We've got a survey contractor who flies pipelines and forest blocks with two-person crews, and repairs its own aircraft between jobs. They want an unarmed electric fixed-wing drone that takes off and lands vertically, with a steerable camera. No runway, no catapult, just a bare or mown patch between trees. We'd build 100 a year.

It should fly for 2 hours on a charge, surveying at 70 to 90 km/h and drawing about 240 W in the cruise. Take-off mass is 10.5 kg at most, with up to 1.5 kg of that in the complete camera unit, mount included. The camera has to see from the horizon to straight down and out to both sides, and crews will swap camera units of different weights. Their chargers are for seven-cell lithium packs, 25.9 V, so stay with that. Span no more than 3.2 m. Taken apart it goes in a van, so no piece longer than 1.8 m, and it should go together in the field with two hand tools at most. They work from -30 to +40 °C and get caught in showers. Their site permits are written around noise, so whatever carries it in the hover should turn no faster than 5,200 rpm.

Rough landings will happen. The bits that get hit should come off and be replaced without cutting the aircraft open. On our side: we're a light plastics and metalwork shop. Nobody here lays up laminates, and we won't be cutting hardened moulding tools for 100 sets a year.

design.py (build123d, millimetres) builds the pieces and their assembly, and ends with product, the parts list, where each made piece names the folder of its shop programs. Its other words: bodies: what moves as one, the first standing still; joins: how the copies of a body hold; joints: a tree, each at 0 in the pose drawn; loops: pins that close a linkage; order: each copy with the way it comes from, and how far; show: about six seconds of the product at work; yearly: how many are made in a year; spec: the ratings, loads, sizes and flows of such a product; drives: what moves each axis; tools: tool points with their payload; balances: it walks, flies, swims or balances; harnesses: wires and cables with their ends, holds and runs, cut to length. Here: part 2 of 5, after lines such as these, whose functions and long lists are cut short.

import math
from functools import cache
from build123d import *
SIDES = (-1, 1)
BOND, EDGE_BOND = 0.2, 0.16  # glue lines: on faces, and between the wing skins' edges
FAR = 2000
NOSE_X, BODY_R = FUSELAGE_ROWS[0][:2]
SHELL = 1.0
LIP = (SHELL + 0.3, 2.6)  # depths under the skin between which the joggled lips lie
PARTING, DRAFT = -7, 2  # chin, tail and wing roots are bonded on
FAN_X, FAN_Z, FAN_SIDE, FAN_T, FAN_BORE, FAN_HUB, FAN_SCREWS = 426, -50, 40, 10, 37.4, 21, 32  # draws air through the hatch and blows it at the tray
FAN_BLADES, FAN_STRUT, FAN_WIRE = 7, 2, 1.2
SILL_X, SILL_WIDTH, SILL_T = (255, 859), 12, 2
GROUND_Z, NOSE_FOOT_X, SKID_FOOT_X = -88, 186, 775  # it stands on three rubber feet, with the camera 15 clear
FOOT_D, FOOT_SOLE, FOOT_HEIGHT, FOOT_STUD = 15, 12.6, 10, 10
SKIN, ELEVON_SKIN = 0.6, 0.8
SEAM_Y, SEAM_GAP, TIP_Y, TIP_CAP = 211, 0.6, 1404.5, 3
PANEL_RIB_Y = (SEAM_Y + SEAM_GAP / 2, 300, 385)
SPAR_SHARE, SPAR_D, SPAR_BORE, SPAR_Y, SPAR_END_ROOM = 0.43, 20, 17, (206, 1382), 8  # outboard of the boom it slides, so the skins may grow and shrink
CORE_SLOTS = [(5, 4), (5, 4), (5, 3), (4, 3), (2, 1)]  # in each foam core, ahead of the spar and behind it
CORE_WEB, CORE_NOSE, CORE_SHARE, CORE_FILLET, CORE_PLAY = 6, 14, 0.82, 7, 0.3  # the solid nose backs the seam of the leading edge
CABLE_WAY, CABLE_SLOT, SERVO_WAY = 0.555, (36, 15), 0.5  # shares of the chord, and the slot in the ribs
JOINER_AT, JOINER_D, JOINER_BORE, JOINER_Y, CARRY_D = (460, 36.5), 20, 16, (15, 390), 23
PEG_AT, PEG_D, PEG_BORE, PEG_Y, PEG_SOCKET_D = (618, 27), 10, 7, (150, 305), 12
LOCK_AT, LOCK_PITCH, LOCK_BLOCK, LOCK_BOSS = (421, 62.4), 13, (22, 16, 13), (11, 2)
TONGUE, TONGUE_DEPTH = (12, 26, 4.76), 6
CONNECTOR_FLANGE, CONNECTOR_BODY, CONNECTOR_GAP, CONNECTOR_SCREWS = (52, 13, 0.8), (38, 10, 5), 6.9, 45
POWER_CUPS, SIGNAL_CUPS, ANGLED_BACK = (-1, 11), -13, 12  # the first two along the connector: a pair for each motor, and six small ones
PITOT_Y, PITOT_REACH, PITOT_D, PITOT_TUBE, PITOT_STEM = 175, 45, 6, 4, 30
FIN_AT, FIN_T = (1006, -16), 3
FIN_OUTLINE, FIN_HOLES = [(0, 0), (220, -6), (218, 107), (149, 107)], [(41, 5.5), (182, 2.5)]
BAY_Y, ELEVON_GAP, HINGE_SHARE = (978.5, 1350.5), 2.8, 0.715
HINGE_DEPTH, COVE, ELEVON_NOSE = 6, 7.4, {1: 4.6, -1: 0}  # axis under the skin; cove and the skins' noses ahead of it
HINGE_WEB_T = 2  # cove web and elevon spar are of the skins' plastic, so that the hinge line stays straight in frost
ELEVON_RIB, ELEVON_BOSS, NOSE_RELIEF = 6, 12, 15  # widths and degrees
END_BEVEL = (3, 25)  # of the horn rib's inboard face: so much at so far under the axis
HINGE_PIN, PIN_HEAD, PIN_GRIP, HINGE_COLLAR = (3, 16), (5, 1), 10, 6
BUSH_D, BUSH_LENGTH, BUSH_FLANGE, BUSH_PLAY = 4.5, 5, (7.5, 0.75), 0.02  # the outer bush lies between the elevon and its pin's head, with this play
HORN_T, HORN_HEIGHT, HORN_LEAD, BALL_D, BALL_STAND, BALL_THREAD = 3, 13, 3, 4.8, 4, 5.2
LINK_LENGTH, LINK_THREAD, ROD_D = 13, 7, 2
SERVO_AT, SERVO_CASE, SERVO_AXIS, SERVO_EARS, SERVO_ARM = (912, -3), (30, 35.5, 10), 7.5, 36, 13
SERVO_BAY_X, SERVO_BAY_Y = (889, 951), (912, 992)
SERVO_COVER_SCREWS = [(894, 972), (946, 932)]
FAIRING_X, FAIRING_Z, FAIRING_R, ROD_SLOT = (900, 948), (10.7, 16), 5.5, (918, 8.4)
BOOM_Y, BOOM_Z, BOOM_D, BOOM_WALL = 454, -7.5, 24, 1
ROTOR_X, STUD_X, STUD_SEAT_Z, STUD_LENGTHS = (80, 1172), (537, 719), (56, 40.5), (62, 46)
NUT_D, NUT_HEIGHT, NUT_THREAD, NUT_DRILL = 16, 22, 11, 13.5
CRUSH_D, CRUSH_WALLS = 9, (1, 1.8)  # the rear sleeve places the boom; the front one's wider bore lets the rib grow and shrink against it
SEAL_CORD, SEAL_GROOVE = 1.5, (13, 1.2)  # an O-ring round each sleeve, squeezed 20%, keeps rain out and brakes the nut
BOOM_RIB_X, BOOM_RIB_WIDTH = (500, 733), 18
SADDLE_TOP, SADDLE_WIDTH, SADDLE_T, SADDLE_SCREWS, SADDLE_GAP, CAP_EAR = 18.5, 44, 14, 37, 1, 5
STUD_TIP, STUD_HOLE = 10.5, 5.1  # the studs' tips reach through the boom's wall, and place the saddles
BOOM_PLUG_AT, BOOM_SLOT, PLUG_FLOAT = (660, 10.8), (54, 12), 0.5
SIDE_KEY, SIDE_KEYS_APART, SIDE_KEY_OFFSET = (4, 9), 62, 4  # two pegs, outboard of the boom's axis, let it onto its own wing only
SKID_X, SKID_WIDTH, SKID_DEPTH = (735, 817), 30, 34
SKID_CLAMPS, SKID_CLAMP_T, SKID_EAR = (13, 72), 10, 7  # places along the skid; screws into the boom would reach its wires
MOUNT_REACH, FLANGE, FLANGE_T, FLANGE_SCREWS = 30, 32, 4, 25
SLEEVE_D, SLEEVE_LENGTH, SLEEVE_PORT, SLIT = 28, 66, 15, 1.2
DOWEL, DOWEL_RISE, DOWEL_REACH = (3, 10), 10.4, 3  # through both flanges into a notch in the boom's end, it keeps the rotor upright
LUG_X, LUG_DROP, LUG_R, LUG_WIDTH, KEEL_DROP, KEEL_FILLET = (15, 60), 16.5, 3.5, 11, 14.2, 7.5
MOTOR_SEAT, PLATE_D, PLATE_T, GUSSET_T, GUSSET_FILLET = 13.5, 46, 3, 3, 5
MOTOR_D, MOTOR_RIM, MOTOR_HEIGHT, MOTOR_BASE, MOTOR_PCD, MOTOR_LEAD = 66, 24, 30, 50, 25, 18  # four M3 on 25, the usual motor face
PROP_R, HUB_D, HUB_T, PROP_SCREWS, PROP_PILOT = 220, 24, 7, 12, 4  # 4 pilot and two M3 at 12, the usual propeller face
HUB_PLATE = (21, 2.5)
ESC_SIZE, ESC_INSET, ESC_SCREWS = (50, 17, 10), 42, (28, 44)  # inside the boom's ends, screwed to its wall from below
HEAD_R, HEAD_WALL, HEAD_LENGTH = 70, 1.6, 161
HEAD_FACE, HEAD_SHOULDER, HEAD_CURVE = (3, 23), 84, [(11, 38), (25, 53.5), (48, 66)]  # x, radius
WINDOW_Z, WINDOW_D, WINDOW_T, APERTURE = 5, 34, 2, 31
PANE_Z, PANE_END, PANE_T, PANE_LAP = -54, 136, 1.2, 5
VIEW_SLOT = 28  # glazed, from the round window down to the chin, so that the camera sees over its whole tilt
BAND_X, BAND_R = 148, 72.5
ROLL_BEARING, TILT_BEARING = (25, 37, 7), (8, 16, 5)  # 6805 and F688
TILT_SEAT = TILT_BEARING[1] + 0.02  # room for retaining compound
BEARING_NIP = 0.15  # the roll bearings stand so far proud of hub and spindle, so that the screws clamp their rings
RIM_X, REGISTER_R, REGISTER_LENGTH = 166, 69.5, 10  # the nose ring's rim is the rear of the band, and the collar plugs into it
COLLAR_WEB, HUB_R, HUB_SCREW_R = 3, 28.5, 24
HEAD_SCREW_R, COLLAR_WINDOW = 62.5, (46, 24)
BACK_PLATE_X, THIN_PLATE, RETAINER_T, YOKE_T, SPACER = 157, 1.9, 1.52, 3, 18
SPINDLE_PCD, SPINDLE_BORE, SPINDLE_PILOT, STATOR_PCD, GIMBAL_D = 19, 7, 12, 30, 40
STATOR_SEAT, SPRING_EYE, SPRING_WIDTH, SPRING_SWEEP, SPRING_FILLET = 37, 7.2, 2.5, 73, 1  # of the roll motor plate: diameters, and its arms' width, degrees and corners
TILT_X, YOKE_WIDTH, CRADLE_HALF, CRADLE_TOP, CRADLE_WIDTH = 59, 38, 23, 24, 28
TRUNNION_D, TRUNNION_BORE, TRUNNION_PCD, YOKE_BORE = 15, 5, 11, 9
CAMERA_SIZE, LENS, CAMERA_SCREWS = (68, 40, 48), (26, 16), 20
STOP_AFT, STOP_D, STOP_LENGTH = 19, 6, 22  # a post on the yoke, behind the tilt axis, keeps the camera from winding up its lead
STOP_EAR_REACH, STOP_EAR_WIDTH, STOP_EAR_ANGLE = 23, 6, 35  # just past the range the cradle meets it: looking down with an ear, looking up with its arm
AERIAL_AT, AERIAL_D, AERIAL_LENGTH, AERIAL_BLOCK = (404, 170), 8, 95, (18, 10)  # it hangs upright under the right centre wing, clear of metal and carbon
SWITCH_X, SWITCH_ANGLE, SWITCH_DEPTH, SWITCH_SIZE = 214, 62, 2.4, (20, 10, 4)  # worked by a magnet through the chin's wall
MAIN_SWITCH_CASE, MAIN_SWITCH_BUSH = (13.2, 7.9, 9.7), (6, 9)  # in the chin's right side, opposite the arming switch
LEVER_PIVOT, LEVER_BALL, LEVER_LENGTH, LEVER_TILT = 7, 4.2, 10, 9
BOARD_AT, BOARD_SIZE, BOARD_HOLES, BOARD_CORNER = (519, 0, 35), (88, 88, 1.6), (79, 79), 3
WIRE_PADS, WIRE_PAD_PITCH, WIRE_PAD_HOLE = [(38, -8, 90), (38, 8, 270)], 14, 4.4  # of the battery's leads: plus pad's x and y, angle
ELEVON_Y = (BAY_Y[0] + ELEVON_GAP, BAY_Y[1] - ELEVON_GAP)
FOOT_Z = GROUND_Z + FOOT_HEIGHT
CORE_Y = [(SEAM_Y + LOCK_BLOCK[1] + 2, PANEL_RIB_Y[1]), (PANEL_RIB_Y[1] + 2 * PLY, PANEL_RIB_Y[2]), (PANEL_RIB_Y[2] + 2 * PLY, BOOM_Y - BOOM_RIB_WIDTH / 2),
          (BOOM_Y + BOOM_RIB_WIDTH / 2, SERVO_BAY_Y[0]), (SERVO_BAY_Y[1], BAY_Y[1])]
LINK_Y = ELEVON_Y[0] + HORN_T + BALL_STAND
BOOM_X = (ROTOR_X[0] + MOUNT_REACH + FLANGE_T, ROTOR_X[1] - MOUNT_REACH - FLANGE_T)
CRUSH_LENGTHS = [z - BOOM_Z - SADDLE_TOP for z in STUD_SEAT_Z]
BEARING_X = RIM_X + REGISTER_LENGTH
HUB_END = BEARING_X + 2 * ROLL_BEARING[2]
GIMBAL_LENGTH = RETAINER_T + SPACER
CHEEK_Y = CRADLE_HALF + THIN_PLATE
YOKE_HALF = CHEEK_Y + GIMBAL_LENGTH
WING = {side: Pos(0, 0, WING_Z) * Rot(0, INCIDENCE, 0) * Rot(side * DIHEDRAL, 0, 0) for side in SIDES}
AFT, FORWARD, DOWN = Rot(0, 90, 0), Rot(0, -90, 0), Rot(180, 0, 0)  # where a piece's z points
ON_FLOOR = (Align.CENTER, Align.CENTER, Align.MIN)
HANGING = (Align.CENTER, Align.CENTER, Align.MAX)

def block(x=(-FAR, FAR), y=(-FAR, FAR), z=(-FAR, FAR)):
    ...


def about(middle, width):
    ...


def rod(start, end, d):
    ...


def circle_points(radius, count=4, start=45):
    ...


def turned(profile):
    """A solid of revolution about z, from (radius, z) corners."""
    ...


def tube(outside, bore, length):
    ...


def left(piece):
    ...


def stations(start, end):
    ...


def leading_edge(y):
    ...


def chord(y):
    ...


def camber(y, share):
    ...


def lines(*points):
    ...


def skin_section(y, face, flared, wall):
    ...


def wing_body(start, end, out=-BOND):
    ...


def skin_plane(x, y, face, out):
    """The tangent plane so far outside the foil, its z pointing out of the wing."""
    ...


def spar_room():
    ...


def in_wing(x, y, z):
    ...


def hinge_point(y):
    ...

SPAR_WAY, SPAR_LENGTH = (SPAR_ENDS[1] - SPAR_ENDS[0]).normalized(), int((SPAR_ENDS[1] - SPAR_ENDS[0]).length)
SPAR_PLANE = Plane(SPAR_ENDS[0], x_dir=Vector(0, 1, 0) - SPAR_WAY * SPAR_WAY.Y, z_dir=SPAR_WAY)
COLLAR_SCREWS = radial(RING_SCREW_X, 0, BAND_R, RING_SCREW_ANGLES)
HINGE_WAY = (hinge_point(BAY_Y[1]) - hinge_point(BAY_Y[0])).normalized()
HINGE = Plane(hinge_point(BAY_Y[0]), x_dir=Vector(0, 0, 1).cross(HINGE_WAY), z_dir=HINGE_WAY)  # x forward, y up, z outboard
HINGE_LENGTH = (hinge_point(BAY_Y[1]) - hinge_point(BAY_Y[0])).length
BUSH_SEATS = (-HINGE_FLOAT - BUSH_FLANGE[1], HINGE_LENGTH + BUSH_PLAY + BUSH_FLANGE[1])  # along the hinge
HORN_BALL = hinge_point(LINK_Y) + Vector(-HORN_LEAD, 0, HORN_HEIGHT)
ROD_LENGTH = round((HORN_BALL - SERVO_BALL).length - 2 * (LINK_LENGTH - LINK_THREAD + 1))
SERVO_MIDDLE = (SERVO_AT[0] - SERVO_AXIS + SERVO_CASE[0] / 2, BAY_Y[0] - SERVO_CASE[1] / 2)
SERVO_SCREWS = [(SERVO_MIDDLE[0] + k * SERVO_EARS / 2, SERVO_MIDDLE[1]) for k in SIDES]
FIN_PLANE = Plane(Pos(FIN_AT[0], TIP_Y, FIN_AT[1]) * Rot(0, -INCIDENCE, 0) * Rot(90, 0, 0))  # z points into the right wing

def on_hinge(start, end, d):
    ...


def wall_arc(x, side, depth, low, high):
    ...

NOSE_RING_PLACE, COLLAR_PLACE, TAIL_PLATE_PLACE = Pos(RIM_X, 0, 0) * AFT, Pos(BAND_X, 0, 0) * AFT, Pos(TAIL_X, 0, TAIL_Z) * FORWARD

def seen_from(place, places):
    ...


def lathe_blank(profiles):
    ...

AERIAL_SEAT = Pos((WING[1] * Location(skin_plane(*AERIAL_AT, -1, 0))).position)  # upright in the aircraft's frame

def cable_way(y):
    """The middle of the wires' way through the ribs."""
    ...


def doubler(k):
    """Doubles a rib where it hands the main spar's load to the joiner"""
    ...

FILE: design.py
def make_seam_doubler():
    return doubler(0)


def make_peg_doubler():
    return doubler(1)


def make_joiner_doubler():
    return doubler(2)


def core_ends(k):
    return CORE_Y[k][0] + BOND, CORE_Y[k][1] - BOND


def core_rear(y):
    return hinge_point(y).X - (COVE + HINGE_WEB_T + 0.6) / HINGE_WAY.Y if y > SERVO_MIDDLE[1] else camber(y, CORE_SHARE).X


def core_slot(k, y, behind, n):
    """Along the chord at y, the edges of the n-th slot ahead of the spar (behind 0) or behind it (1)."""
    spar, count = about(camber(y, SPAR_SHARE).X, (SPAR_D + 2 * CORE_PLAY) / SPAR_WAY.Y), CORE_SLOTS[k][behind]
    start, stop = (spar[1], core_rear(y)) if behind else (leading_edge(y) + CORE_NOSE - CORE_WEB, spar[0])
    pitch = (stop - start - CORE_WEB) / count
    return start + CORE_WEB + n * pitch, start + (n + 1) * pitch


def core_band(k, edges, reach):
    """In plan, the band between two edges, which are given for each y. It reaches so far past the core's ends, or stops short of them with round corners."""
    inner, outer = core_ends(k)[0] - reach, core_ends(k)[1] + reach
    with BuildSketch() as band:
        Polygon((edges(inner)[0], inner), (edges(inner)[1], inner), (edges(outer)[1], outer), (edges(outer)[0], outer), align=None)
        if reach < 0:
            fillet(band.vertices(), CORE_FILLET)
    return band.sketch


def core_outline(k):
    return core_band(k, lambda y: (leading_edge(y) - 0.5, core_rear(y)), 0)


def core_slots(k):
    return [core_band(k, lambda y: core_slot(k, y, behind, n), -CORE_WEB) for behind in (0, 1) for n in range(CORE_SLOTS[k][behind])]


def core_grooves(k, face):
    """Plan and floor of the grooves in the upper side (1), for the tubes, or in the lower side (-1), for the wires."""
    (inner, outer), reach = core_ends(k), 20
    if face < 0:
        wires = lambda y: (core_slot(k, y, 1, 0)[0], core_slot(k, y, 1, 1 if outer < BOOM_Y else 0)[1])
        return [(core_band(k, wires, reach), round(cable_way(outer).Z + CABLE_SLOT[1] / 2))] if inner < SERVO_BAY_Y[0] else []
    tubes = [(lambda y: camber(y, SPAR_SHARE), SPAR_D, (SPAR_D + 2 * CORE_PLAY) / SPAR_WAY.Y, SPAR_Y[1]),
             (lambda y: in_wing(JOINER_AT[0], y, JOINER_AT[1]), JOINER_D, JOINER_D + 2 * CORE_PLAY, JOINER_Y[1]),
             (lambda y: in_wing(PEG_AT[0], y, PEG_AT[1]), PEG_D, 2 * CORE_FILLET, PEG_Y[1])]
    return [(core_band(k, lambda y: about(axis(y).X, width), reach), round(axis(outer).Z - d / 2 - CORE_PLAY, 1)) for axis, d, width, stop in tubes if stop > outer]


@cache
def core(k):
    """Rigid foam between two ribs, slotted to leave spanwise webs that keep both skins from buckling"""
    with BuildPart() as part:
        add(wing_body(*CORE_Y[k], -EDGE_BOND))
        with BuildSketch(Plane.XY.offset(-BODY_R)):
            add(core_outline(k))
            add(core_slots(k), mode=Mode.SUBTRACT)
        extrude(amount=2 * BODY_R, mode=Mode.INTERSECT)
        for face in SIDES:
            for groove, floor in core_grooves(k, face):
                extrude(Pos(0, 0, floor) * groove, amount=face * BODY_R, mode=Mode.SUBTRACT)
    return part.part


def make_right_seam_core():
    return core(0)


def make_left_seam_core():
    return left(core(0))


def make_right_joiner_core():
    return core(1)


def make_left_joiner_core():
    return left(core(1))


def make_right_boom_core():
    return core(2)


def make_left_boom_core():
    return left(core(2))


def make_right_middle_core():
    return core(3)


def make_left_middle_core():
    return left(core(3))


def make_right_tip_core():
    return core(4)


def make_left_tip_core():
    return left(core(4))


def web_plane(ahead):
    """The front face of a web that stands so far ahead of the hinge's axis: x outboard, y up, z aft."""
    return Plane(HINGE.origin + HINGE.x_dir * ahead, x_dir=HINGE_WAY, z_dir=-HINGE.x_dir)


COVE_WEB, ELEVON_SPAR = web_plane(COVE + 0.4 + HINGE_WEB_T), web_plane(ELEVON_NOSE[-1])


def web(plane, start, end, skin):
    """A strip between the skins, along the hinge"""
    def edge(along, face):
        point = plane.from_local_coords((along, 0, HINGE_WEB_T))
        return along, skin_plane(point.X, point.Y, face, SKIN - skin - 0.12).origin.Z - point.Z

    with BuildPart() as part:
        with BuildSketch():
            Polygon(edge(start, -1), edge(end, -1), edge(end, 1), edge(start, 1), align=None)
        extrude(amount=HINGE_WEB_T)
    return part.part


def make_cove_web():
    return web(COVE_WEB, 18, HINGE_LENGTH - 5, SKIN)


def make_elevon_spar():
    return web(ELEVON_SPAR, 19, HINGE_LENGTH - 17, ELEVON_SKIN)


@cache
def make_right_boom_rib():
    """The hardpoints of both studs and the seat of the boom's socket, in the aircraft frame"""
    (length, width, _), shoulder = CONNECTOR_BODY, BOOM_PLUG_AT[1] + CONNECTOR_GAP + CONNECTOR_FLANGE[2]
    with BuildPart() as part:
        add(WING[1] * wing_body(*about(BOOM_Y, BOOM_RIB_WIDTH)) & block(x=BOOM_RIB_X))
        with BuildSketch(Plane.XZ.offset(-BOOM_Y)):
            with Locations((STUD_X[0] + 33, 34.5)):
                RectangleRounded(40, 28, 8)
            with Locations((STUD_X[0] - 23, 36)):
                RectangleRounded(20, 26, 8)
        extrude(amount=BOOM_RIB_WIDTH, both=True, mode=Mode.SUBTRACT)
        with Locations((BOOM_PLUG_AT[0], BOOM_Y, shoulder)):  # the socket goes in from below, and its flange bears up on a shoulder
            Box(CONNECTOR_FLANGE[0] + 0.6, CONNECTOR_FLANGE[1] + 0.6, 20, align=HANGING, mode=Mode.SUBTRACT)
            Box(length + 0.4, width + 0.4, ANGLED_BACK + 0.5, align=ON_FLOOR, mode=Mode.SUBTRACT)
            with Locations((0, -width, 2.5)):  # its wires leave inboard
                Box(length + 0.4, 2 * width, ANGLED_BACK - 2, align=ON_FLOOR, mode=Mode.SUBTRACT)
            with GridLocations(CONNECTOR_SCREWS, 0, 2, 1):
                Cylinder(0.85, 14, mode=Mode.SUBTRACT)
            with Locations((0, SIDE_KEY_OFFSET, 1)), GridLocations(SIDE_KEYS_APART, 0, 2, 1):
                Cylinder(SIDE_KEY[0] / 2 + PLUG_FLOAT, 20, align=HANGING, mode=Mode.SUBTRACT)
        for x, top in zip(STUD_X, STUD_SEAT_Z):
            add(rod((x, BOOM_Y, BOOM_Z + SADDLE_TOP), (x, BOOM_Y, top), NUT_D))
            add(rod((x, BOOM_Y, 0), (x, BOOM_Y, FAR), CRUSH_D + BOND), mode=Mode.SUBTRACT)
            add(rod((x, BOOM_Y, top - SEAL_GROOVE[1]), (x, BOOM_Y, FAR), SEAL_GROOVE[0]), mode=Mode.SUBTRACT)
            add(rod((x, BOOM_Y, top), (x, BOOM_Y, FAR), NUT_D + 0.8), mode=Mode.SUBTRACT)
        add(WING[1] * spar_room(), mode=Mode.SUBTRACT)
        add(WING[1] * rod(*(camber(y, SERVO_WAY) for y in about(BOOM_Y, 2 * BOOM_RIB_WIDTH)), 6), mode=Mode.SUBTRACT)  # the servo's lead
    return part.part


def make_left_boom_rib():
    return left(make_right_boom_rib())


def make_front_crush_sleeve():
    return tube(CRUSH_D, CRUSH_D - 2 * CRUSH_WALLS[0], CRUSH_LENGTHS[0])


def make_rear_crush_sleeve():
    return tube(CRUSH_D, CRUSH_D - 2 * CRUSH_WALLS[1], CRUSH_LENGTHS[1])


@cache
def make_right_servo_frame():
    """Two ribs with the servo's seat between them, and the elevon's inner bearing"""
    (x, y), z = SERVO_MIDDLE, SERVO_AT[1]
    with BuildPart() as part:
        add(wing_body(SERVO_BAY_Y[0], BAY_Y[0]))
        between = block(y=(SERVO_BAY_Y[0] + 2, BAY_Y[0] - 2)) - block(SERVO_BAY_X, z=(-FAR, z + 7.5)) - block(about(HINGE.origin.X - 3, 16), (BAY_Y[0] - 14, FAR))
        add(between, mode=Mode.SUBTRACT)
        add(block(about(x, SERVO_CASE[0] + 0.6), (y - SERVO_CASE[1] / 2 - 0.3, FAR), (-FAR, z + SERVO_CASE[2] / 2 + 0.3)), mode=Mode.SUBTRACT)
        add(block(about(x, SERVO_EARS + 8), about(y, 24), (-FAR, z + 1)), mode=Mode.SUBTRACT)  # the ears
        add(block(about(x, SERVO_EARS + 6), (SERVO_BAY_Y[0] + 4, y - SERVO_CASE[1] / 2), (-FAR, z + SERVO_CASE[2] / 2 + 0.3)), mode=Mode.SUBTRACT)  # the plug lies under the cover
        lead = camber(SERVO_BAY_Y[0], CABLE_WAY)
        with BuildSketch(Plane.XY.offset(z - 2)):  # the lead's tunnel
            Polygon((lead.X - 12, lead.Y - 1), (lead.X + 8, lead.Y - 1), (x - 10, lead.Y + 8), (x - 10, lead.Y + 22), (x - 24, lead.Y + 22), align=None)
        extrude(amount=7.3, mode=Mode.SUBTRACT)
        with Locations(*[(*at, z) for at in SERVO_SCREWS]):
            Cylinder(0.85, 20, mode=Mode.SUBTRACT)
        with Locations(*[skin_plane(*at, -1, 0) for at in SERVO_COVER_SCREWS]):
            Cylinder(0.85, 14, mode=Mode.SUBTRACT)
        add(spar_room(), mode=Mode.SUBTRACT)
        for share in (0.1, 0.2, 0.3):
            add(rod(camber(SERVO_BAY_Y[0] - 20, share), camber(BAY_Y[0] + 20, share), 16), mode=Mode.SUBTRACT)
        add(on_hinge(PIN_GRIP - HINGE_PIN[1] - 1.5, 5, BUSH_D + 0.1), mode=Mode.SUBTRACT)
        add(on_hinge(BUSH_SEATS[0], 5, BUSH_FLANGE[0] + 0.5), mode=Mode.SUBTRACT)
    return part.part


def make_left_servo_frame():
    return left(make_right_servo_frame())


@cache
def make_right_servo_cover():
    with BuildPart() as part:
        with BuildSketch():
            with Locations((sum(SERVO_BAY_X) / 2, sum(SERVO_BAY_Y) / 2 + 3)):
                RectangleRounded(SERVO_BAY_X[1] - SERVO_BAY_X[0] - 1, SERVO_BAY_Y[1] - SERVO_BAY_Y[0] - 7, 3.5)
        extrude(amount=-20)
        add(wing_body(SERVO_BAY_Y[0] - 5, SERVO_BAY_Y[1] + 5, SKIN + 0.3), mode=Mode.INTERSECT)
        add(wing_body(SERVO_BAY_Y[0] - 5, SERVO_BAY_Y[1] + 5), mode=Mode.SUBTRACT)
        with Locations(*[skin_plane(*at, -1, 0) for at in SERVO_COVER_SCREWS]):
            Cylinder(1.25, 6, mode=Mode.SUBTRACT)
    return part.part


def make_left_servo_cover():
    return left(make_right_servo_cover())


@cache
def make_right_tip_rib():
    """Closes the tip, sits on the spar's end, and carries the fin and the elevon's outer bearing."""
    cap = TIP_Y - TIP_CAP
    with BuildPart() as part:
        add(wing_body(BAY_Y[1], cap + 1))
        with BuildSketch():  # pockets
            for front, rear in ((0.02, 0.22), (0.23, 0.375), (0.485, 0.68), (0.75, 1.1)):
                Polygon(*[(leading_edge(y) + share * chord(y), y) for y, share in ((BAY_Y[1] + 2, front), (BAY_Y[1] + 2, rear), (cap - 5, rear), (cap - 5, front))], align=None)
        extrude(amount=BODY_R, both=True, mode=Mode.SUBTRACT)
        add(wing_body(cap, TIP_Y, SKIN))
        with Locations(FIN_PLANE), Locations(*FIN_HOLES):
            Cylinder(2, 13, mode=Mode.SUBTRACT)
        add(spar_room(), mode=Mode.SUBTRACT)
        for start, stop, d in ((-6, 0, BUSH_FLANGE[0] + 0.5), (0, 4, BUSH_D + 0.1), (4, 80, PIN_HEAD[0] + 1)):  # the pin comes in from under the fin
            add(on_hinge(BUSH_SEATS[1] + start, BUSH_SEATS[1] + stop, d), mode=Mode.SUBTRACT)
    return part.part


def make_left_tip_rib():
    return left(make_right_tip_rib())


def elevon_corners(face):
    """An elevon skin in plan: the two ends of its nose, then two corners behind the trailing edge."""
    ends = (ELEVON_Y[0] + HORN_T + BOND, ELEVON_Y[1])
    return [(hinge_point(y).X - ELEVON_NOSE[face] / HINGE_WAY.Y, y) for y in ends] + [(leading_edge(y) + chord(y) + 8, y) for y in ends[::-1]]


@cache
def elevon_skin(face):
    with BuildPart() as part:
        add(Solid.make_loft([skin_section(y, face, False, ELEVON_SKIN) for y in BAY_Y], ruled=True))
        with BuildSketch(Plane.XY.offset(face * (EDGE_BOND / 2 - 0.01))):
            Polygon(*elevon_corners(face)[::-1], align=None)
        extrude(amount=BODY_R, dir=(0, 0, face), mode=Mode.INTERSECT)
    return part.part


def make_right_elevon_upper_skin():
    return elevon_skin(1)


def make_right_elevon_lower_skin():
    return elevon_skin(-1)


def make_left_elevon_upper_skin():
    return left(elevon_skin(1))


def make_left_elevon_lower_skin():
    return left(elevon_skin(-1))


def elevon_rib(end, inward):
    """Closes the elevon's inner (end 0, inward 1) or outer end (1, -1), and holds a hinge pin."""
    y, along, horned = ELEVON_Y[end], end * HINGE_LENGTH, inward > 0
    root, nose = hinge_point(y), ELEVON_NOSE[1]
    with BuildPart() as part:
        add(wing_body(*sorted((y, y + inward * ELEVON_BOSS)), SKIN - ELEVON_SKIN - EDGE_BOND))
        add(block((root.X + ELEVON_BOSS, FAR), sorted((y + inward * ELEVON_RIB, y + inward * FAR))), mode=Mode.SUBTRACT)
        if horned:
            add(wing_body(y, y + HORN_T, SKIN))
            with BuildSketch(Plane.YZ):  # the swept hinge carries the lower edge inboard as the elevon rises
                Polygon((y - 1, root.Z), (y - 1, root.Z - END_BEVEL[1]), (y + END_BEVEL[0], root.Z - END_BEVEL[1]), align=None)
            extrude(amount=FAR, mode=Mode.SUBTRACT)
        with BuildSketch(HINGE.offset(along)):  # relieved under the axis, to swing clear of the cove
            Polygon((nose, 0), (nose, 40), (-200, 40), (-200, -40), (nose - 40 * math.tan(math.radians(NOSE_RELIEF)), -40), align=None)
        extrude(amount=100, both=True, mode=Mode.INTERSECT)
        if horned:
            with BuildSketch(Plane.XZ.offset(-y)):
                Polygon((root.X - 1.5, root.Z), (root.X + 15, root.Z), (HORN_BALL.X + 4, HORN_BALL.Z + 2), (HORN_BALL.X - 0.5, HORN_BALL.Z + 2), align=None)
                with Locations((HORN_BALL.X, HORN_BALL.Z)):
                    Circle(3)
                    Circle(1.1, mode=Mode.SUBTRACT)
            extrude(amount=HORN_T, dir=(0, 1, 0))
        add(on_hinge(along, along + 8 * inward, HINGE_COLLAR))
        add(on_hinge(along - inward, along + inward * (PIN_GRIP + 2), HINGE_PIN[0] + 0.1), mode=Mode.SUBTRACT)
    return part.part


@cache
def make_right_horn_rib():
    return elevon_rib(0, 1)


def make_left_horn_rib():
    return left(make_right_horn_rib())


@cache
def make_right_elevon_end_rib():
    return elevon_rib(1, -1)


def make_left_elevon_end_rib():
    return left(make_right_elevon_end_rib())


@cache
def make_right_rod_fairing():
    (front, rear), (low, high) = FAIRING_X, FAIRING_Z
    way = Vector(front - rear, 0, low - high)
    with BuildPart() as part:
        for radius, reach, mode in ((FAIRING_R, way.length + 5, Mode.ADD), (FAIRING_R - 1.2, rear - ROD_SLOT[0], Mode.SUBTRACT)):
            with BuildSketch(Plane.YZ.offset(rear)):
                with Locations((LINK_Y, high - 6)):
                    SlotCenterToCenter(12, 2 * radius, rotation=90)
            extrude(amount=reach, dir=way.normalized(), mode=mode)
        add(wing_body(LINK_Y - 20, LINK_Y + 20, SKIN + 0.1), mode=Mode.SUBTRACT)
        add(block(x=(0, front + 5)), mode=Mode.SUBTRACT)  # no feather edge
    return part.part


def make_left_rod_fairing():
    return left(make_right_rod_fairing())


def make_pushrod():
    with BuildPart() as part:
        Cylinder(ROD_D / 2, ROD_LENGTH)
    return part.part


def make_fin():
    with BuildPart() as part:
        with BuildSketch() as outline:
            Polygon(*FIN_OUTLINE, align=None)
            fillet(outline.vertices(), 1)
            with Locations(*FIN_HOLES):
                Circle(1.7, mode=Mode.SUBTRACT)
        extrude(amount=FIN_T)
    return part.part


def make_lock_block():
    """Its origin is the top of its boss, which lies flush in the skin; the seam is toward -y."""
    (length, width, height), start = LOCK_BLOCK, SEAM_GAP - LOCK_PITCH / 2
    with BuildPart() as part:
        with Locations((0, start + width / 2, -LOCK_BOSS[1])):
            Box(length, width, height, align=HANGING)
        Cylinder(LOCK_BOSS[0] / 2, LOCK_BOSS[1], align=HANGING)
        with Locations((0, 0, -TONGUE_DEPTH)):
            Box(TONGUE[0] + 0.4, FAR, TONGUE[2] + 0.4, align=HANGING, mode=Mode.SUBTRACT)
        CounterSinkHole(2.2, 4.5, counter_sink_angle=90)
    return part.part


def make_lock_tongue():
    with BuildPart() as part:
        with BuildSketch():
            RectangleRounded(*TONGUE[:2], 3)
            with GridLocations(0, LOCK_PITCH, 1, 2):
                Circle(2, mode=Mode.SUBTRACT)
        extrude(amount=TONGUE[2])
    return part.part


def make_lifting_knob():
    """Bonded on the upper skin; the aircraft hangs from two of them to check its balance"""
    return turned([(0, 0), (8, 0), (8, 1), (2.5, 2), (2.5, 5), (5, 5), (5, 7), (0, 7)])


def make_pitot_block():
    nose = leading_edge(PITOT_Y)
    with BuildPart() as part:
        add(wing_body(*about(PITOT_Y, 14), SKIN - SHELL - BOND) & block(x=(nose + 1, nose + 22)))
        add(rod((0, PITOT_Y, 0), (FAR, PITOT_Y, 0), PITOT_D + BOND), mode=Mode.SUBTRACT)
    return part.part


def make_aerial_block():
    """Bonded on the lower skin; its origin is where the aerial passes through"""
    d, height = AERIAL_BLOCK
    with BuildPart() as part:
        Cylinder(d / 2, 2 * height)
        add(AERIAL_SEAT.inverse() * WING[1] * wing_body(*about(AERIAL_AT[1], 2 * d), SKIN - SHELL - EDGE_BOND), mode=Mode.INTERSECT)
        Hole((AERIAL_D + BOND) / 2)
    return part.part


# ---------------------------------------------------------------- booms

BOOM_LENGTH = BOOM_X[1] - BOOM_X[0]
BOOM_HOLES = [*((x - BOOM_X[0], 1, STUD_HOLE) for x in STUD_X), *((x, -1, 2.9) for along in ESC_SCREWS for x in (ESC_INSET + along, BOOM_LENGTH - ESC_INSET - along))]  # x, side, diameter


def make_boom():
    with BuildPart() as part:
        with BuildSketch(Plane.YZ):
            Circle(BOOM_D / 2)
            Circle(BOOM_D / 2 - BOOM_WALL, mode=Mode.SUBTRACT)
        extrude(amount=BOOM_LENGTH)
        extrude(boom_slots(), amount=BOOM_D, mode=Mode.SUBTRACT)
        for x, face, d in BOOM_HOLES:
            add(rod((x, 0, 0), (x, 0, face * BOOM_D), d), mode=Mode.SUBTRACT)
    return part.part


def boom_slots():
    with BuildSketch() as plan:
        with Locations((BOOM_PLUG_AT[0] - BOOM_X[0], 0)):
            SlotOverall(*BOOM_SLOT)
        with Locations((0, 0), (BOOM_LENGTH, 0)):  # notches for the dowels
            SlotCenterToCenter(2 * DOWEL_REACH + 1, DOWEL[0] + 0.04)
    return plan.sketch


def saddle_outline():
    with BuildSketch() as outline:
        half, foot = SADDLE_WIDTH / 2, SADDLE_GAP / 2
        Polygon((-half, foot), (half, foot), (half, 8), (half - 7, 8), (NUT_D / 2, SADDLE_TOP), (-NUT_D / 2, SADDLE_TOP), (7 - half, 8), (-half, 8), align=None)
        fillet([v for v in outline.vertices() if abs(abs(v.X) - half + 7) < 0.1], 3.5)
        Circle(BOOM_D / 2, mode=Mode.SUBTRACT)
    return outline.sketch


def make_boom_saddle():
    """Lies flat: z along the boom, y up"""
    with BuildPart() as part:
        extrude(saddle_outline(), amount=SADDLE_T)
        with Locations(Plane((0, SADDLE_TOP, SADDLE_T / 2), x_dir=(1, 0, 0), z_dir=(0, 1, 0))):
            Hole(2.5)
            with GridLocations(SADDLE_SCREWS, 0, 2, 1):
                Hole(1.5)
    return part.part


def cap_outline():
    with BuildSketch() as outline:
        Circle(BOOM_D / 2 + 2.5)
        with Locations((0, -SADDLE_GAP / 2)):
            Rectangle(SADDLE_WIDTH, 2 * CAP_EAR)
        fillet([v for v in outline.vertices() if v.Y < 0 and abs(v.X) < SADDLE_WIDTH / 2 - 1], 3.5)
        with Locations((0, -SADDLE_GAP / 2)):
            Rectangle(FAR, FAR, align=(Align.CENTER, Align.MIN), mode=Mode.SUBTRACT)
        Circle(BOOM_D / 2, mode=Mode.SUBTRACT)
    return outline.sketch


def make_saddle_cap():
    with BuildPart() as part:
        extrude(cap_outline(), amount=SADDLE_T)
        with Locations(Plane((0, 0, SADDLE_T / 2), x_dir=(1, 0, 0), z_dir=(0, 1, 0))), GridLocations(SADDLE_SCREWS, 0, 2, 1):
            Hole(1.7)
    return part.part


def sleeve_outline():
    with BuildSketch() as outline:
        Circle(SLEEVE_D / 2)
        Rectangle(LUG_WIDTH, LUG_DROP + LUG_R, align=(Align.CENTER, Align.MAX))
        fillet([v for v in outline.vertices() if -LUG_DROP < v.Y < -1], KEEL_FILLET)  # the long cutter's radius
    return outline.sketch


def flange_outline():
    with BuildSketch() as outline:
        RectangleRounded(FLANGE, FLANGE, 1.5)
    return outline.sketch


def keel_reliefs():
    """From the side (x along the sleeve, y up): what is cut from the keel to leave two lugs."""
    with BuildSketch() as reliefs:
        for start, end in ((LUG_X[0] + LUG_R, LUG_X[1] - LUG_R), (LUG_X[1] + LUG_R, SLEEVE_LENGTH + 10)):
            with Locations(((start + end) / 2, -KEEL_DROP - 8)):
                RectangleRounded(end - start, 16, 3.3)
        with Locations(((FLANGE_T + LUG_X[0] - LUG_R) / 2, -KEEL_DROP - 8)):
            RectangleRounded(LUG_X[0] - LUG_R - FLANGE_T, 16, 3.3)
    return reliefs.sketch


def make_motor_sleeve():
    """Stands on its flange: z along the boom, y up."""
    side = Plane((0, 0, 0), x_dir=(0, 0, 1), z_dir=(-1, 0, 0))
    with BuildPart() as part:
        extrude(sleeve_outline(), amount=SLEEVE_LENGTH)
        extrude(side * keel_reliefs(), amount=FLANGE, both=True, mode=Mode.SUBTRACT)
        add(block(y=(-FAR, -FLANGE / 2), z=(0, FLANGE_T + 1)), mode=Mode.SUBTRACT)
        extrude(flange_outline(), amount=FLANGE_T)
        with Locations((0, 0, SLEEVE_LENGTH)):
            CounterSinkHole(BOOM_D / 2 + 0.01, BOOM_D / 2 + 0.5, SLEEVE_LENGTH - FLANGE_T, counter_sink_angle=90)
            Hole(SLEEVE_PORT / 2)
        with GridLocations(FLANGE_SCREWS, FLANGE_SCREWS, 2, 2):
            Cylinder(1.35, FLANGE_T, align=ON_FLOOR, mode=Mode.SUBTRACT)
        with Locations((0, DOWEL_RISE)):
            Cylinder((DOWEL[0] - 0.01) / 2, FLANGE_T, align=ON_FLOOR, mode=Mode.SUBTRACT)
        add(block(about(0, SLIT), (-FAR, 0)), mode=Mode.SUBTRACT)
        for along in LUG_X:  # spot face, clearance, thread
            for start, end, d in ((-FLANGE, -LUG_WIDTH / 2, 6.35), (-FLANGE, 0, 3.4), (0, FLANGE, 3)):
                add(rod((start, -LUG_DROP, along), (end, -LUG_DROP, along), d), mode=Mode.SUBTRACT)
    return part.part


def bracket_outline():
    with BuildSketch() as outline:
        Circle(PLATE_D / 2)
        Rectangle(MOUNT_REACH, FLANGE, align=(Align.MIN, Align.CENTER))
        fillet([v for v in outline.vertices() if 1 < v.X < MOUNT_REACH - 1], GUSSET_FILLET)
    return outline.sketch


def bracket_pocket():
    with BuildSketch() as pocket:
        with Locations((MOUNT_REACH - FLANGE_T - PLATE_D / 2, 0)):
            RectangleRounded(PLATE_D, FLANGE - 2 * GUSSET_T, GUSSET_FILLET)
    return pocket.sketch


def lead_window():
    with BuildSketch() as window:
        with Locations((MOTOR_LEAD + 0.5, 0)):
            RectangleRounded(9, 12, 3.5)
    return window.sketch


BRACKET_DEPTH = MOTOR_SEAT + FLANGE / 2
BRACKET_LIP = FLANGE / 2 - MOTOR_SEAT
GUSSET = [(MOUNT_REACH - FLANGE_T - BRACKET_DEPTH + PLATE_T, -PLATE_T), (MOUNT_REACH - FLANGE_T, -BRACKET_DEPTH)]  # its slope is 45 degrees


def make_motor_bracket():
    """Its origin is the middle of the motor's seat; the boom lies toward +x."""
    with BuildPart() as part:
        with BuildSketch(Plane.XZ):
            Polygon(*GUSSET, (MOUNT_REACH, -BRACKET_DEPTH), (MOUNT_REACH, BRACKET_LIP), (MOUNT_REACH - FLANGE_T, BRACKET_LIP), (MOUNT_REACH - FLANGE_T, -PLATE_T), align=None)
        extrude(amount=FLANGE / 2, both=True)
        extrude(bracket_pocket(), amount=-FLANGE, mode=Mode.SUBTRACT)
        extrude(bracket_outline(), amount=-PLATE_T)
        extrude(lead_window(), amount=-PLATE_T, mode=Mode.SUBTRACT)
        Hole(5.5)
        with PolarLocations(MOTOR_PCD / 2, 4, 45):
            Hole(1.7)
        with Locations(Plane((MOUNT_REACH, 0, -MOTOR_SEAT), z_dir=(1, 0, 0))):
            Cylinder(SLEEVE_PORT / 2, 2 * FLANGE_T + 1, mode=Mode.SUBTRACT)
            with GridLocations(FLANGE_SCREWS, FLANGE_SCREWS, 2, 2):
                Cylinder(1.25, 2 * FLANGE_T + 3, mode=Mode.SUBTRACT)
        add(rod((MOTOR_LEAD, 0, DOWEL_RISE - MOTOR_SEAT), (MOUNT_REACH, 0, DOWEL_RISE - MOTOR_SEAT), DOWEL[0] + 0.02), mode=Mode.SUBTRACT)
    return part.part


NUT_ARCS = [((NUT_D / 2, 1), (7.1, 10), (4.6, 18.6)), ((4.6, 18.6), (3.3, 20.8), (1.2, NUT_HEIGHT))]  # the bullet's flank and crown: radius, z


def make_stud_nut():
    with BuildPart() as part:
        with BuildSketch(Plane.XZ):
            with BuildLine():
                for arc in NUT_ARCS:
                    ThreePointArc(*arc)
                Polyline(NUT_ARCS[1][2], (0, NUT_HEIGHT), (0, NUT_DRILL + 1.26), (2.1, NUT_DRILL), (2.1, NUT_THREAD), (2.5, NUT_THREAD), (2.5, 0), (NUT_D / 2, 0), NUT_ARCS[0][0])
            make_face()
        revolve(axis=Axis.Z)
    return part.part


def make_hub_plate():
    with BuildPart() as part:
        Cylinder(HUB_PLATE[0] / 2, HUB_PLATE[1], align=ON_FLOOR)
        chamfer(part.edges().sort_by(Axis.Z)[-1], 0.4)
        Hole(PROP_PILOT / 2 + 0.1)
        with Locations((0, 0, HUB_PLATE[1])), GridLocations(0, PROP_SCREWS, 1, 2):
            CounterSinkHole(1.6, 3.36, counter_sink_angle=90)
    return part.part


def make_plug_seat():
    """Its origin is on the boom's axis; on the left boom it is turned end for end"""
    top = Plane.XY.offset(BOOM_PLUG_AT[1] - BOOM_Z - CONNECTOR_FLANGE[2])
    with BuildPart() as part:
        with BuildSketch(top):
            RectangleRounded(SIDE_KEYS_APART + 10, 19, 4)
        extrude(amount=-9)
        add(rod((-FAR, 0, 0), (FAR, 0, 0), BOOM_D + BOND), mode=Mode.SUBTRACT)
        with BuildSketch(top):  # a spigot places it in the boom's slot
            SlotOverall(BOOM_SLOT[0] - BOND, BOOM_SLOT[1] - BOND)
            Rectangle(CONNECTOR_BODY[0] + 2 * PLUG_FLOAT, FAR, mode=Mode.SUBTRACT)
        extrude(amount=-8)
        with Locations(top):
            Box(CONNECTOR_BODY[0] + 2 * PLUG_FLOAT, CONNECTOR_BODY[1] + 2 * PLUG_FLOAT, BOOM_D, mode=Mode.SUBTRACT)
            with GridLocations(CONNECTOR_SCREWS, 0, 2, 1):
                Cylinder(0.85, BOOM_D, mode=Mode.SUBTRACT)
            with Locations((0, SIDE_KEY_OFFSET)), GridLocations(SIDE_KEYS_APART, 0, 2, 1):
                Cylinder(SIDE_KEY[0] / 2, SIDE_KEY[1], align=ON_FLOOR)
        chamfer(part.edges().group_by(Axis.Z)[-1], 0.8)
    return part.part

def make_skid_clamp():
    """Lies flat like the saddle's cap, but its ears are tapped"""
    with BuildPart() as part:
        extrude(cap_outline(), amount=SKID_CLAMP_T)
        with Locations(Plane((0, 0, SKID_CLAMP_T / 2), x_dir=(1, 0, 0), z_dir=(0, 1, 0))), GridLocations(SADDLE_SCREWS, 0, 2, 1):
            Hole(1.5)
    return part.part


def make_boom_skid():
    """Carries a rear foot, and is clamped under the boom; its origin is on the boom's axis."""
    length, top, leg = SKID_X[1] - SKID_X[0], -8, BOOM_Z - SKID_DEPTH - FOOT_Z
    with BuildPart() as part:
        with BuildSketch(Plane.XZ) as side:
            Polygon((0, top), (22, -SKID_DEPTH), (length, -SKID_DEPTH), (length, top), align=None)
            fillet(side.vertices().group_by(Axis.Y)[0], 3)
        extrude(amount=SKID_WIDTH / 2, both=True)
        with BuildSketch(Plane.YZ):  # a neck under the tube, and room for the tube
            with Locations(*[(k * SKID_WIDTH / 2, top) for k in SIDES]):
                Rectangle(SKID_WIDTH - 20, 24)
            Circle(BOOM_D / 2 + BOND / 2)
        extrude(amount=length, mode=Mode.SUBTRACT)
        with Locations((length / 2 + 10, 0, 0)):
            Box(length - 28, 14, 2 * SKID_DEPTH - 6, mode=Mode.SUBTRACT)
        for start in SKID_CLAMPS:  # the tube's seats, with ears for the clamps' screws
            with BuildSketch(Plane.YZ.offset(start)):
                with Locations((0, -SADDLE_GAP / 2)):
                    Rectangle(SKID_WIDTH, 21, align=(Align.CENTER, Align.MAX))
                    Rectangle(SADDLE_WIDTH, SKID_EAR, align=(Align.CENTER, Align.MAX))
                Circle(BOOM_D / 2, mode=Mode.SUBTRACT)
            extrude(amount=SKID_CLAMP_T)
        with Locations(*[(start + SKID_CLAMP_T / 2, side * SADDLE_SCREWS / 2, 0) for start in SKID_CLAMPS for side in SIDES]):
            Cylinder(1.7, 20, mode=Mode.SUBTRACT)
        with Locations((SKID_FOOT_X - SKID_X[0], 0, FOOT_Z - BOOM_Z)):  # a hollow leg
            Cone(FOOT_D / 2, SKID_WIDTH / 2 - 1, leg, align=ON_FLOOR)
            Cylinder(2.5, leg, align=ON_FLOOR, mode=Mode.SUBTRACT)
            with Locations((0, 0, FOOT_STUD)):
                Cone(5, 6.5, leg, align=ON_FLOOR, mode=Mode.SUBTRACT)
    return part.part


# ---------------------------------------------------------------- camera head

def head_body(out, length=HEAD_LENGTH):
    """The head's body, so far outside its skin."""
    points = [Vector(*p) for p in (HEAD_FACE, *HEAD_CURVE, (HEAD_SHOULDER, HEAD_R))]
    curve = Edge.make_spline(points, [Vector(0.4, 1), Vector(1, 0)])
    nose = [curve @ (k / 8) + (curve % (k / 8)).rotate(Axis.Z, 90) * out for k in range(9)]
    with BuildPart() as part:
        with BuildSketch():
            with BuildLine():
                Spline(*nose, tangents=(curve % 0, curve % 1))
                Polyline(nose[-1], (length, HEAD_R + out), (length, 0), (nose[0].X, 0), nose[0])
            make_face()
        revolve(axis=Axis.X)
    return part.part


def make_head_shell():
    """One opening runs from the round window, down the nose, to the chin."""
    face = HEAD_FACE[0]
    with BuildPart() as part:
        add(head_body(0))
        add(head_body(-HEAD_WALL, FAR) & block(x=(face + WINDOW_T + HEAD_WALL, FAR)), mode=Mode.SUBTRACT)
        add(block(x=(0, PANE_END - PANE_LAP), z=(-FAR, PANE_Z - PANE_LAP + 1)), mode=Mode.SUBTRACT)
        add(rod((0, 0, WINDOW_Z), (face + WINDOW_T, 0, WINDOW_Z), WINDOW_D + 1), mode=Mode.SUBTRACT)
        add(rod((0, 0, WINDOW_Z), (TILT_X, 0, WINDOW_Z), APERTURE), mode=Mode.SUBTRACT)
        add(block((0, TILT_X), about(0, VIEW_SLOT), (-FAR, WINDOW_Z)), mode=Mode.SUBTRACT)
        with BuildSketch(Plane.YZ.offset(BACK_PLATE_X)):  # bosses for the back plate
            with PolarLocations(HEAD_SCREW_R, 4, 45):
                with Locations((2, 0)):
                    SlotOverall(13, 9)
                Circle(2, mode=Mode.SUBTRACT)
            Circle(HEAD_R - HEAD_WALL / 2, mode=Mode.INTERSECT)
        extrude(amount=-8)
    return part.part


def make_chin_window():
    with BuildPart() as part:
        add(head_body(0.15 + PANE_T))
        add(head_body(0.15, FAR), mode=Mode.SUBTRACT)
        add(block(x=(0, PANE_END), z=(-FAR, PANE_Z)), mode=Mode.INTERSECT)
    return part.part


def make_nose_window():
    """Cemented edge to edge to the chin window, it laps the rim of the round glass. It lies with its z forward and its x up"""
    with BuildPart() as part:
        add(AFT * head_body(0.15 + PANE_T))
        add(AFT * head_body(0.15, FAR), mode=Mode.SUBTRACT)
        add(block((PANE_Z + BOND, 0), about(0, VIEW_SLOT + 2 * PANE_LAP), (-TILT_X, 0)), mode=Mode.INTERSECT)
        extrude(nose_window_notch(), amount=-TILT_X, mode=Mode.SUBTRACT)
    return part.part


def nose_window_notch():
    with BuildSketch() as notch:
        with Locations((WINDOW_Z, 0)):
            Circle(APERTURE / 2)
    return notch.sketch


BAND, WEB, HUB_LENGTH = RIM_X - BAND_X, (BEARING_X - COLLAR_WEB - BAND_X, BEARING_X - BAND_X), HUB_END - BEARING_NIP - BAND_X
COLLAR = ([(BAND_R - 0.4, 0), (BAND_R, 0.4), (BAND_R, BAND - 0.2), (BAND_R - 0.2, BAND), (REGISTER_R - 0.05, BAND), (REGISTER_R - 0.05, WEB[1] - 0.5),
           (REGISTER_R - 0.55, WEB[1]), (HUB_R, WEB[1]), (HUB_R, HUB_LENGTH - 0.4), (HUB_R - 0.4, HUB_LENGTH)],
          [(HEAD_R + 0.8, 0), (HEAD_R + 0.8, BAND - 2), (REGISTER_R - 3.5, BAND - 2), (REGISTER_R - 3.5, WEB[0]), (ROLL_BEARING[1] / 2 - 1.5, WEB[0]),
           (ROLL_BEARING[1] / 2 - 1.5, WEB[1]), (ROLL_BEARING[1] / 2, WEB[1]), (ROLL_BEARING[1] / 2, HUB_LENGTH - 0.5), (ROLL_BEARING[1] / 2 + 0.5, HUB_LENGTH)])


def make_camera_collar():
    """The front of the dark band, with its spigot and the roll bearings' hub behind it; z points aft."""
    with BuildPart() as part:
        add(lathe_blank(COLLAR))
        with Locations(*seen_from(COLLAR_PLACE, COLLAR_SCREWS)):
            Hole(1.5, 8)
        for radius, angle, d in ((HUB_SCREW_R, 45, 2.5), (HEAD_SCREW_R, 45, 6.5), (COLLAR_WINDOW[0], 0, COLLAR_WINDOW[1])):
            with PolarLocations(radius, 4, angle):
                Hole(d / 2)
        with Locations((0, 0, HUB_LENGTH)), PolarLocations(HUB_SCREW_R, 4, 45):
            Hole(1.5, 10)
    return part.part


SPINDLE_X = BACK_PLATE_X + THIN_PLATE
SPINDLE_SHOULDER, SPINDLE_LENGTH = BEARING_X - SPINDLE_X, HUB_END - BEARING_NIP - SPINDLE_X
SPINDLE = ([(SPINDLE_PILOT / 2 - 0.4, -1.5), (SPINDLE_PILOT / 2, -1.1), (SPINDLE_PILOT / 2, 0), (14, 0), (14, SPINDLE_SHOULDER), (ROLL_BEARING[0] / 2, SPINDLE_SHOULDER),
            (ROLL_BEARING[0] / 2, SPINDLE_LENGTH - 0.5), (ROLL_BEARING[0] / 2 - 0.5, SPINDLE_LENGTH)],
           [(SPINDLE_BORE / 2, -1.5), (SPINDLE_BORE / 2, SPINDLE_LENGTH)])


def make_roll_spindle():
    with BuildPart() as part:
        add(lathe_blank(SPINDLE))
        with PolarLocations(SPINDLE_PCD / 2, 4, 45):
            Hole(1.45)
    return part.part


def disc(d, bore, thickness, *patterns):
    """A laser-cut disc with patterns of four holes: (radius, first angle, diameter)."""
    with BuildPart() as part:
        with BuildSketch():
            Circle(d / 2)
            Circle(bore / 2, mode=Mode.SUBTRACT)
            for radius, angle, hole in patterns:
                with PolarLocations(radius, 4, angle):
                    Circle(hole / 2, mode=Mode.SUBTRACT)
        extrude(amount=thickness)
    return part.part


def make_back_plate():
    return disc(2 * (HEAD_R - HEAD_WALL) - 0.5, SPINDLE_PILOT + 0.5, THIN_PLATE, (SPINDLE_PCD / 2, 45, 2.9), (HEAD_SCREW_R, 45, 3.4), (42, 45, 26), (46, 0, 28))


def make_bearing_retainer():
    return disc(2 * HUB_R, ROLL_BEARING[1] - 3, RETAINER_T, (HUB_SCREW_R, 45, 3.4))


def spring_arm():
    """From its eye on the x axis round to a spoke of the stator's seat."""
    middle = CenterArc((0, 0), HUB_SCREW_R, 0, SPRING_SWEEP)
    with BuildSketch() as arm:
        SlotArc(middle, SPRING_WIDTH)
        with PolarLocations(HUB_SCREW_R / 2, 1, SPRING_SWEEP):
            Rectangle(HUB_SCREW_R, SPRING_WIDTH)
        Circle(STATOR_SEAT / 2)
        fillet(arm.vertices().sort_by_distance((middle @ 1).normalized() * STATOR_SEAT / 2)[:3], SPRING_FILLET)
        with Locations(middle @ 0):
            Circle(SPRING_EYE / 2)
        fillet(arm.vertices().sort_by_distance(middle @ 0.1)[:2], SPRING_FILLET)
    return arm.sketch


def make_roll_motor_plate():
    """Four spring arms hold the stator against turning and give along the axis, so that the roll bearings alone place the head"""
    arm = spring_arm()
    with BuildPart() as part:
        with BuildSketch():
            with PolarLocations(0, 4, 45):
                add(arm)
        extrude(amount=THIN_PLATE)
        Hole(12.7 / 2)
        for radius, angle, d in ((HUB_SCREW_R, 45, 3.4), (STATOR_PCD / 2, 0, 2.9)):
            with PolarLocations(radius, 4, angle):
                Hole(d / 2)
    return part.part


def channel(inner_half, height, thickness):
    """The section of a bent U, open toward +y, its outside on y = 0; the inner radius is one thickness."""
    with BuildSketch() as section:
        RectangleRounded(2 * (inner_half + thickness), 2 * height, 2 * thickness, align=(Align.CENTER, Align.MIN))
        with Locations((0, thickness)):
            RectangleRounded(2 * inner_half, 2 * height, thickness, align=(Align.CENTER, Align.MIN), mode=Mode.SUBTRACT)
        Rectangle(FAR, 2 * height, mode=Mode.INTERSECT)
    return section.sketch


def fork(inner_half, reach, width, thickness, base_holes, arm_holes):
    """A bent U with round-ended arms: base on z = 0, arms at -x and +x; holes are (u, v, d), about the base's middle and about the arms' axis."""
    with BuildPart() as part:
        extrude(Plane.XZ * channel(inner_half, reach + width, thickness), amount=width / 2, both=True)
        with BuildSketch(Plane.YZ):
            SlotCenterToCenter(2 * reach, width, rotation=90)
        extrude(amount=FAR, both=True, mode=Mode.INTERSECT)
        for u, v, d in base_holes:
            add(rod((u, v, -1), (u, v, thickness + 1), d), mode=Mode.SUBTRACT)
        for side, holes in zip(SIDES, arm_holes):
            for u, v, d in holes:
                add(rod((0, v, reach + u), (side * FAR, v, reach + u), d), mode=Mode.SUBTRACT)
    return part.part


def bolt_circle(pcd, d, count=4, start=45):
    return [(*at, d) for at in circle_points(pcd / 2, count, start)]


YOKE = (YOKE_HALF, BACK_PLATE_X - TILT_X, YOKE_WIDTH, YOKE_T, [(0, 0, YOKE_BORE), *bolt_circle(SPINDLE_PCD, 2.9)],
        ([(-42, 0, 22), (-70, 0, 22), *bolt_circle(STATOR_PCD, 2.9)], [(-42, 0, 22), (-70, 0, 22), (0, 0, TILT_SEAT), (-STOP_AFT, 0, 3.4)]))
CRADLE = (CRADLE_HALF, CRADLE_TOP + THIN_PLATE, CRADLE_WIDTH, THIN_PLATE, bolt_circle(CAMERA_SCREWS, 2.9, 2, 0),
          (bolt_circle(SPINDLE_PCD, 2.9), [(0, 0, TRUNNION_BORE), *bolt_circle(TRUNNION_PCD, 2.2, 2, 90)]))


def make_camera_yoke():
    return fork(*YOKE)


def stop_ear():
    """The origin is the tilt axis, and x points to the end of the cradle's arm."""
    length = STOP_EAR_REACH - STOP_EAR_WIDTH / 2
    with BuildSketch() as ear:
        Circle(CRADLE_WIDTH / 2)
        with PolarLocations(length / 2, 1, -STOP_EAR_ANGLE):
            SlotCenterToCenter(length, STOP_EAR_WIDTH)
        fillet(ear.vertices().sort_by_distance((0, 0, 0))[:2], 2)
        Circle(TRUNNION_D / 2, mode=Mode.SUBTRACT)
    return ear.sketch


def make_camera_cradle():
    with BuildPart() as part:
        add(fork(*CRADLE))
        extrude(Plane((CHEEK_Y, 0, CRADLE[1]), (0, 0, 1), (-1, 0, 0)) * stop_ear(), amount=THIN_PLATE)
    return part.part


TILT_FLANGE = (18, 1.1)
TRUNNION_LENGTH = GIMBAL_LENGTH + YOKE_T + TILT_FLANGE[1]
TRUNNION_FLANGE, LINER_LENGTH = 4, 27
TRUNNION = ([(TRUNNION_D / 2, 0), (TRUNNION_D / 2, TRUNNION_FLANGE), (TILT_BEARING[0] / 2 - 0.01, TRUNNION_FLANGE), (TILT_BEARING[0] / 2 - 0.01, TRUNNION_LENGTH - 0.4), (TILT_BEARING[0] / 2 - 0.4, TRUNNION_LENGTH)],
            [(TRUNNION_BORE / 2, 0), (TRUNNION_BORE / 2, TRUNNION_LENGTH)])


def make_tilt_trunnion():
    with BuildPart() as part:
        add(lathe_blank(TRUNNION))
        with PolarLocations(TRUNNION_PCD / 2, 2):
            Cylinder(1, TRUNNION_FLANGE, align=ON_FLOOR, mode=Mode.SUBTRACT)
    return part.part


def make_power_board():
    with BuildPart() as part:
        with BuildSketch():
            RectangleRounded(*BOARD_SIZE[:2], BOARD_CORNER)
            with GridLocations(*BOARD_HOLES, 2, 2):
                Circle(1.6, mode=Mode.SUBTRACT)
            with Locations(*[Location((x, -y), angle) for x, y, angle in WIRE_PADS]), Locations((0, 0), (WIRE_PAD_PITCH, 0)):
                Circle(WIRE_PAD_HOLE / 2, mode=Mode.SUBTRACT)
        extrude(amount=BOARD_SIZE[2])
    return part.part


# ---------------------------------------------------------------- bought units

def sill(side):
    """A carbon strip along the hatch: it takes the fuselage's bending, and the hatch's edge lies on it."""
    def section(x):
        outer, inner = (wall_arc(x, side, depth, *about(PARTING, SILL_WIDTH)) for depth in (LIP[0], LIP[0] + SILL_T))
        return Wire([outer, *lines(outer @ 1, inner @ 1), inner, *lines(inner @ 0, outer @ 0)])

    with BuildPart() as part:
        add(Solid.make_loft([section(x) for x in stations(*SILL_X)]))
    return part.part


def make_main_spar():
    """Its root is mitred flush with the seam rib."""
    with BuildPart() as part:
        add(tube(SPAR_D, SPAR_BORE, SPAR_LENGTH))
        add(Location(SPAR_PLANE).inverse() * block(y=(0, PANEL_RIB_Y[0])), mode=Mode.SUBTRACT)
    return part.part


def make_stud_seal():
    with BuildPart() as part:
        Torus((CRUSH_D + SEAL_CORD) / 2, SEAL_CORD / 2)
    return part.part


def make_yoke_bush():
    return turned([(3.25, 0.5), (3.25, -YOKE_T), (YOKE_BORE / 2 - 0.05, -YOKE_T), (YOKE_BORE / 2 - 0.05, 0), (6, 0), (6, 1), (3.75, 1)])


def make_arming_switch():
    with BuildPart() as part:
        Box(*SWITCH_SIZE, align=ON_FLOOR)
        fillet(part.edges().filter_by(Axis.Z), 1.5)
    return part.part


def make_main_switch_case():
    """Its shoulder is z = 0."""
    d, length = MAIN_SWITCH_BUSH
    with BuildPart() as part:
        Box(*MAIN_SWITCH_CASE, align=HANGING)
        Cylinder(d / 2, length, align=ON_FLOOR)
        with Locations((0, 0, length)):
            Hole(LEVER_BALL / 2 + 0.05, length - LEVER_PIVOT + LEVER_BALL / 2 + 0.05)
    return part.part


def make_main_switch_lever():
    with BuildPart() as part:
        Sphere(LEVER_BALL / 2)
        Cone(1, 1.25, LEVER_LENGTH, align=ON_FLOOR)
    return part.part


def make_main_switch_nut():
    with BuildPart() as part:
        with BuildSketch():
            RegularPolygon(4, 6, major_radius=False)
            Circle(MAIN_SWITCH_BUSH[0] / 2, mode=Mode.SUBTRACT)
        extrude(amount=2)
    return part.part


def make_fan_frame():
    """Its outlet face, with the struts, is z = 0."""
    with BuildPart() as part:
        with BuildSketch():
            RectangleRounded(FAN_SIDE, FAN_SIDE, (FAN_SIDE - FAN_SCREWS) * 0.42)
            Circle(FAN_BORE / 2, mode=Mode.SUBTRACT)
            with GridLocations(FAN_SCREWS, FAN_SCREWS, 2, 2):
                Circle(1.75, mode=Mode.SUBTRACT)
        extrude(amount=FAN_T)
        with PolarLocations((FAN_BORE + FAN_HUB - 1) / 4, 3, -90):
            Box((FAN_BORE - FAN_HUB + 3) / 2, 2 * FAN_WIRE + 1.4, FAN_STRUT, align=ON_FLOOR)
        Cylinder(FAN_HUB / 2, FAN_STRUT, align=ON_FLOOR)
        add(block(about(0, 2 * FAN_WIRE + 0.1), (-FAR, 1 - FAN_HUB / 2), (-1, FAN_WIRE + 0.05)), mode=Mode.SUBTRACT)  # the lead's channel
    return part.part


def make_fan_rotor():
    low, high = FAN_STRUT + 0.4, FAN_T - 0.5
    tip = FAN_BORE / 2 - 0.012 * FAN_SIDE - 0.1
    with BuildPart() as blade:
        for radius, lean in ((FAN_HUB / 2 - 0.6, math.radians(48)), (tip + 2, math.radians(28))):
            half = 0.47 * (high - low - 0.8) / math.sin(lean)
            with BuildSketch(Plane((radius, 0, (low + high) / 2), (0, math.cos(lean), math.sin(lean)), (1, 0, 0))):
                with BuildLine():
                    ThreePointArc((-half, 0), (0, half * 0.14 + 0.5 + FAN_SIDE / 150), (half, 0))
                    ThreePointArc((half, 0), (0, half * 0.14), (-half, 0))
                make_face()
        loft()
        with Locations((0, 0, low)):
            Cylinder(tip, high - low, align=ON_FLOOR, mode=Mode.INTERSECT)
    with BuildPart() as part:
        with Locations((0, 0, low)):
            Cylinder(FAN_HUB / 2, high - low, align=ON_FLOOR)
        fillet(part.edges().group_by(Axis.Z)[-1], FAN_HUB * 0.04)
        with PolarLocations(0, FAN_BLADES):
            add(blade.part)
    return part.part


def make_foot():
    """Its stud points up from z = 0."""
    return turned([(0, -FOOT_HEIGHT), (FOOT_SOLE / 2, -FOOT_HEIGHT), (FOOT_D / 2, 0), (2, 0), (2, FOOT_STUD - 0.4), (1.6, FOOT_STUD), (0, FOOT_STUD)])


def make_hinge_bush():
    """Its flange lies on z = 0."""
    bore, (flange, top) = (HINGE_PIN[0] + BUSH_PLAY) / 2, BUSH_FLANGE
    return turned([(bore, top - BUSH_LENGTH), (BUSH_D / 2 - 0.3, top - BUSH_LENGTH), (BUSH_D / 2, top - BUSH_LENGTH + 0.5), (BUSH_D / 2, 0), (flange / 2, 0), (flange / 2, top), (bore, top)])


def make_headed_pin():
    (d, length), (head, height) = HINGE_PIN, PIN_HEAD
    return turned([(0, -length), (d / 2 - 0.5, -length), (d / 2, 1 - length), (d / 2, 0), (head / 2, 0), (head / 2, height), (0, height)])


def make_aerial():
    """Its top is z = 0."""
    return turned([(0, -AERIAL_LENGTH), (2, -AERIAL_LENGTH), (3, 2 - AERIAL_LENGTH), (AERIAL_D / 2, -25), (AERIAL_D / 2, 0), (0, 0)])
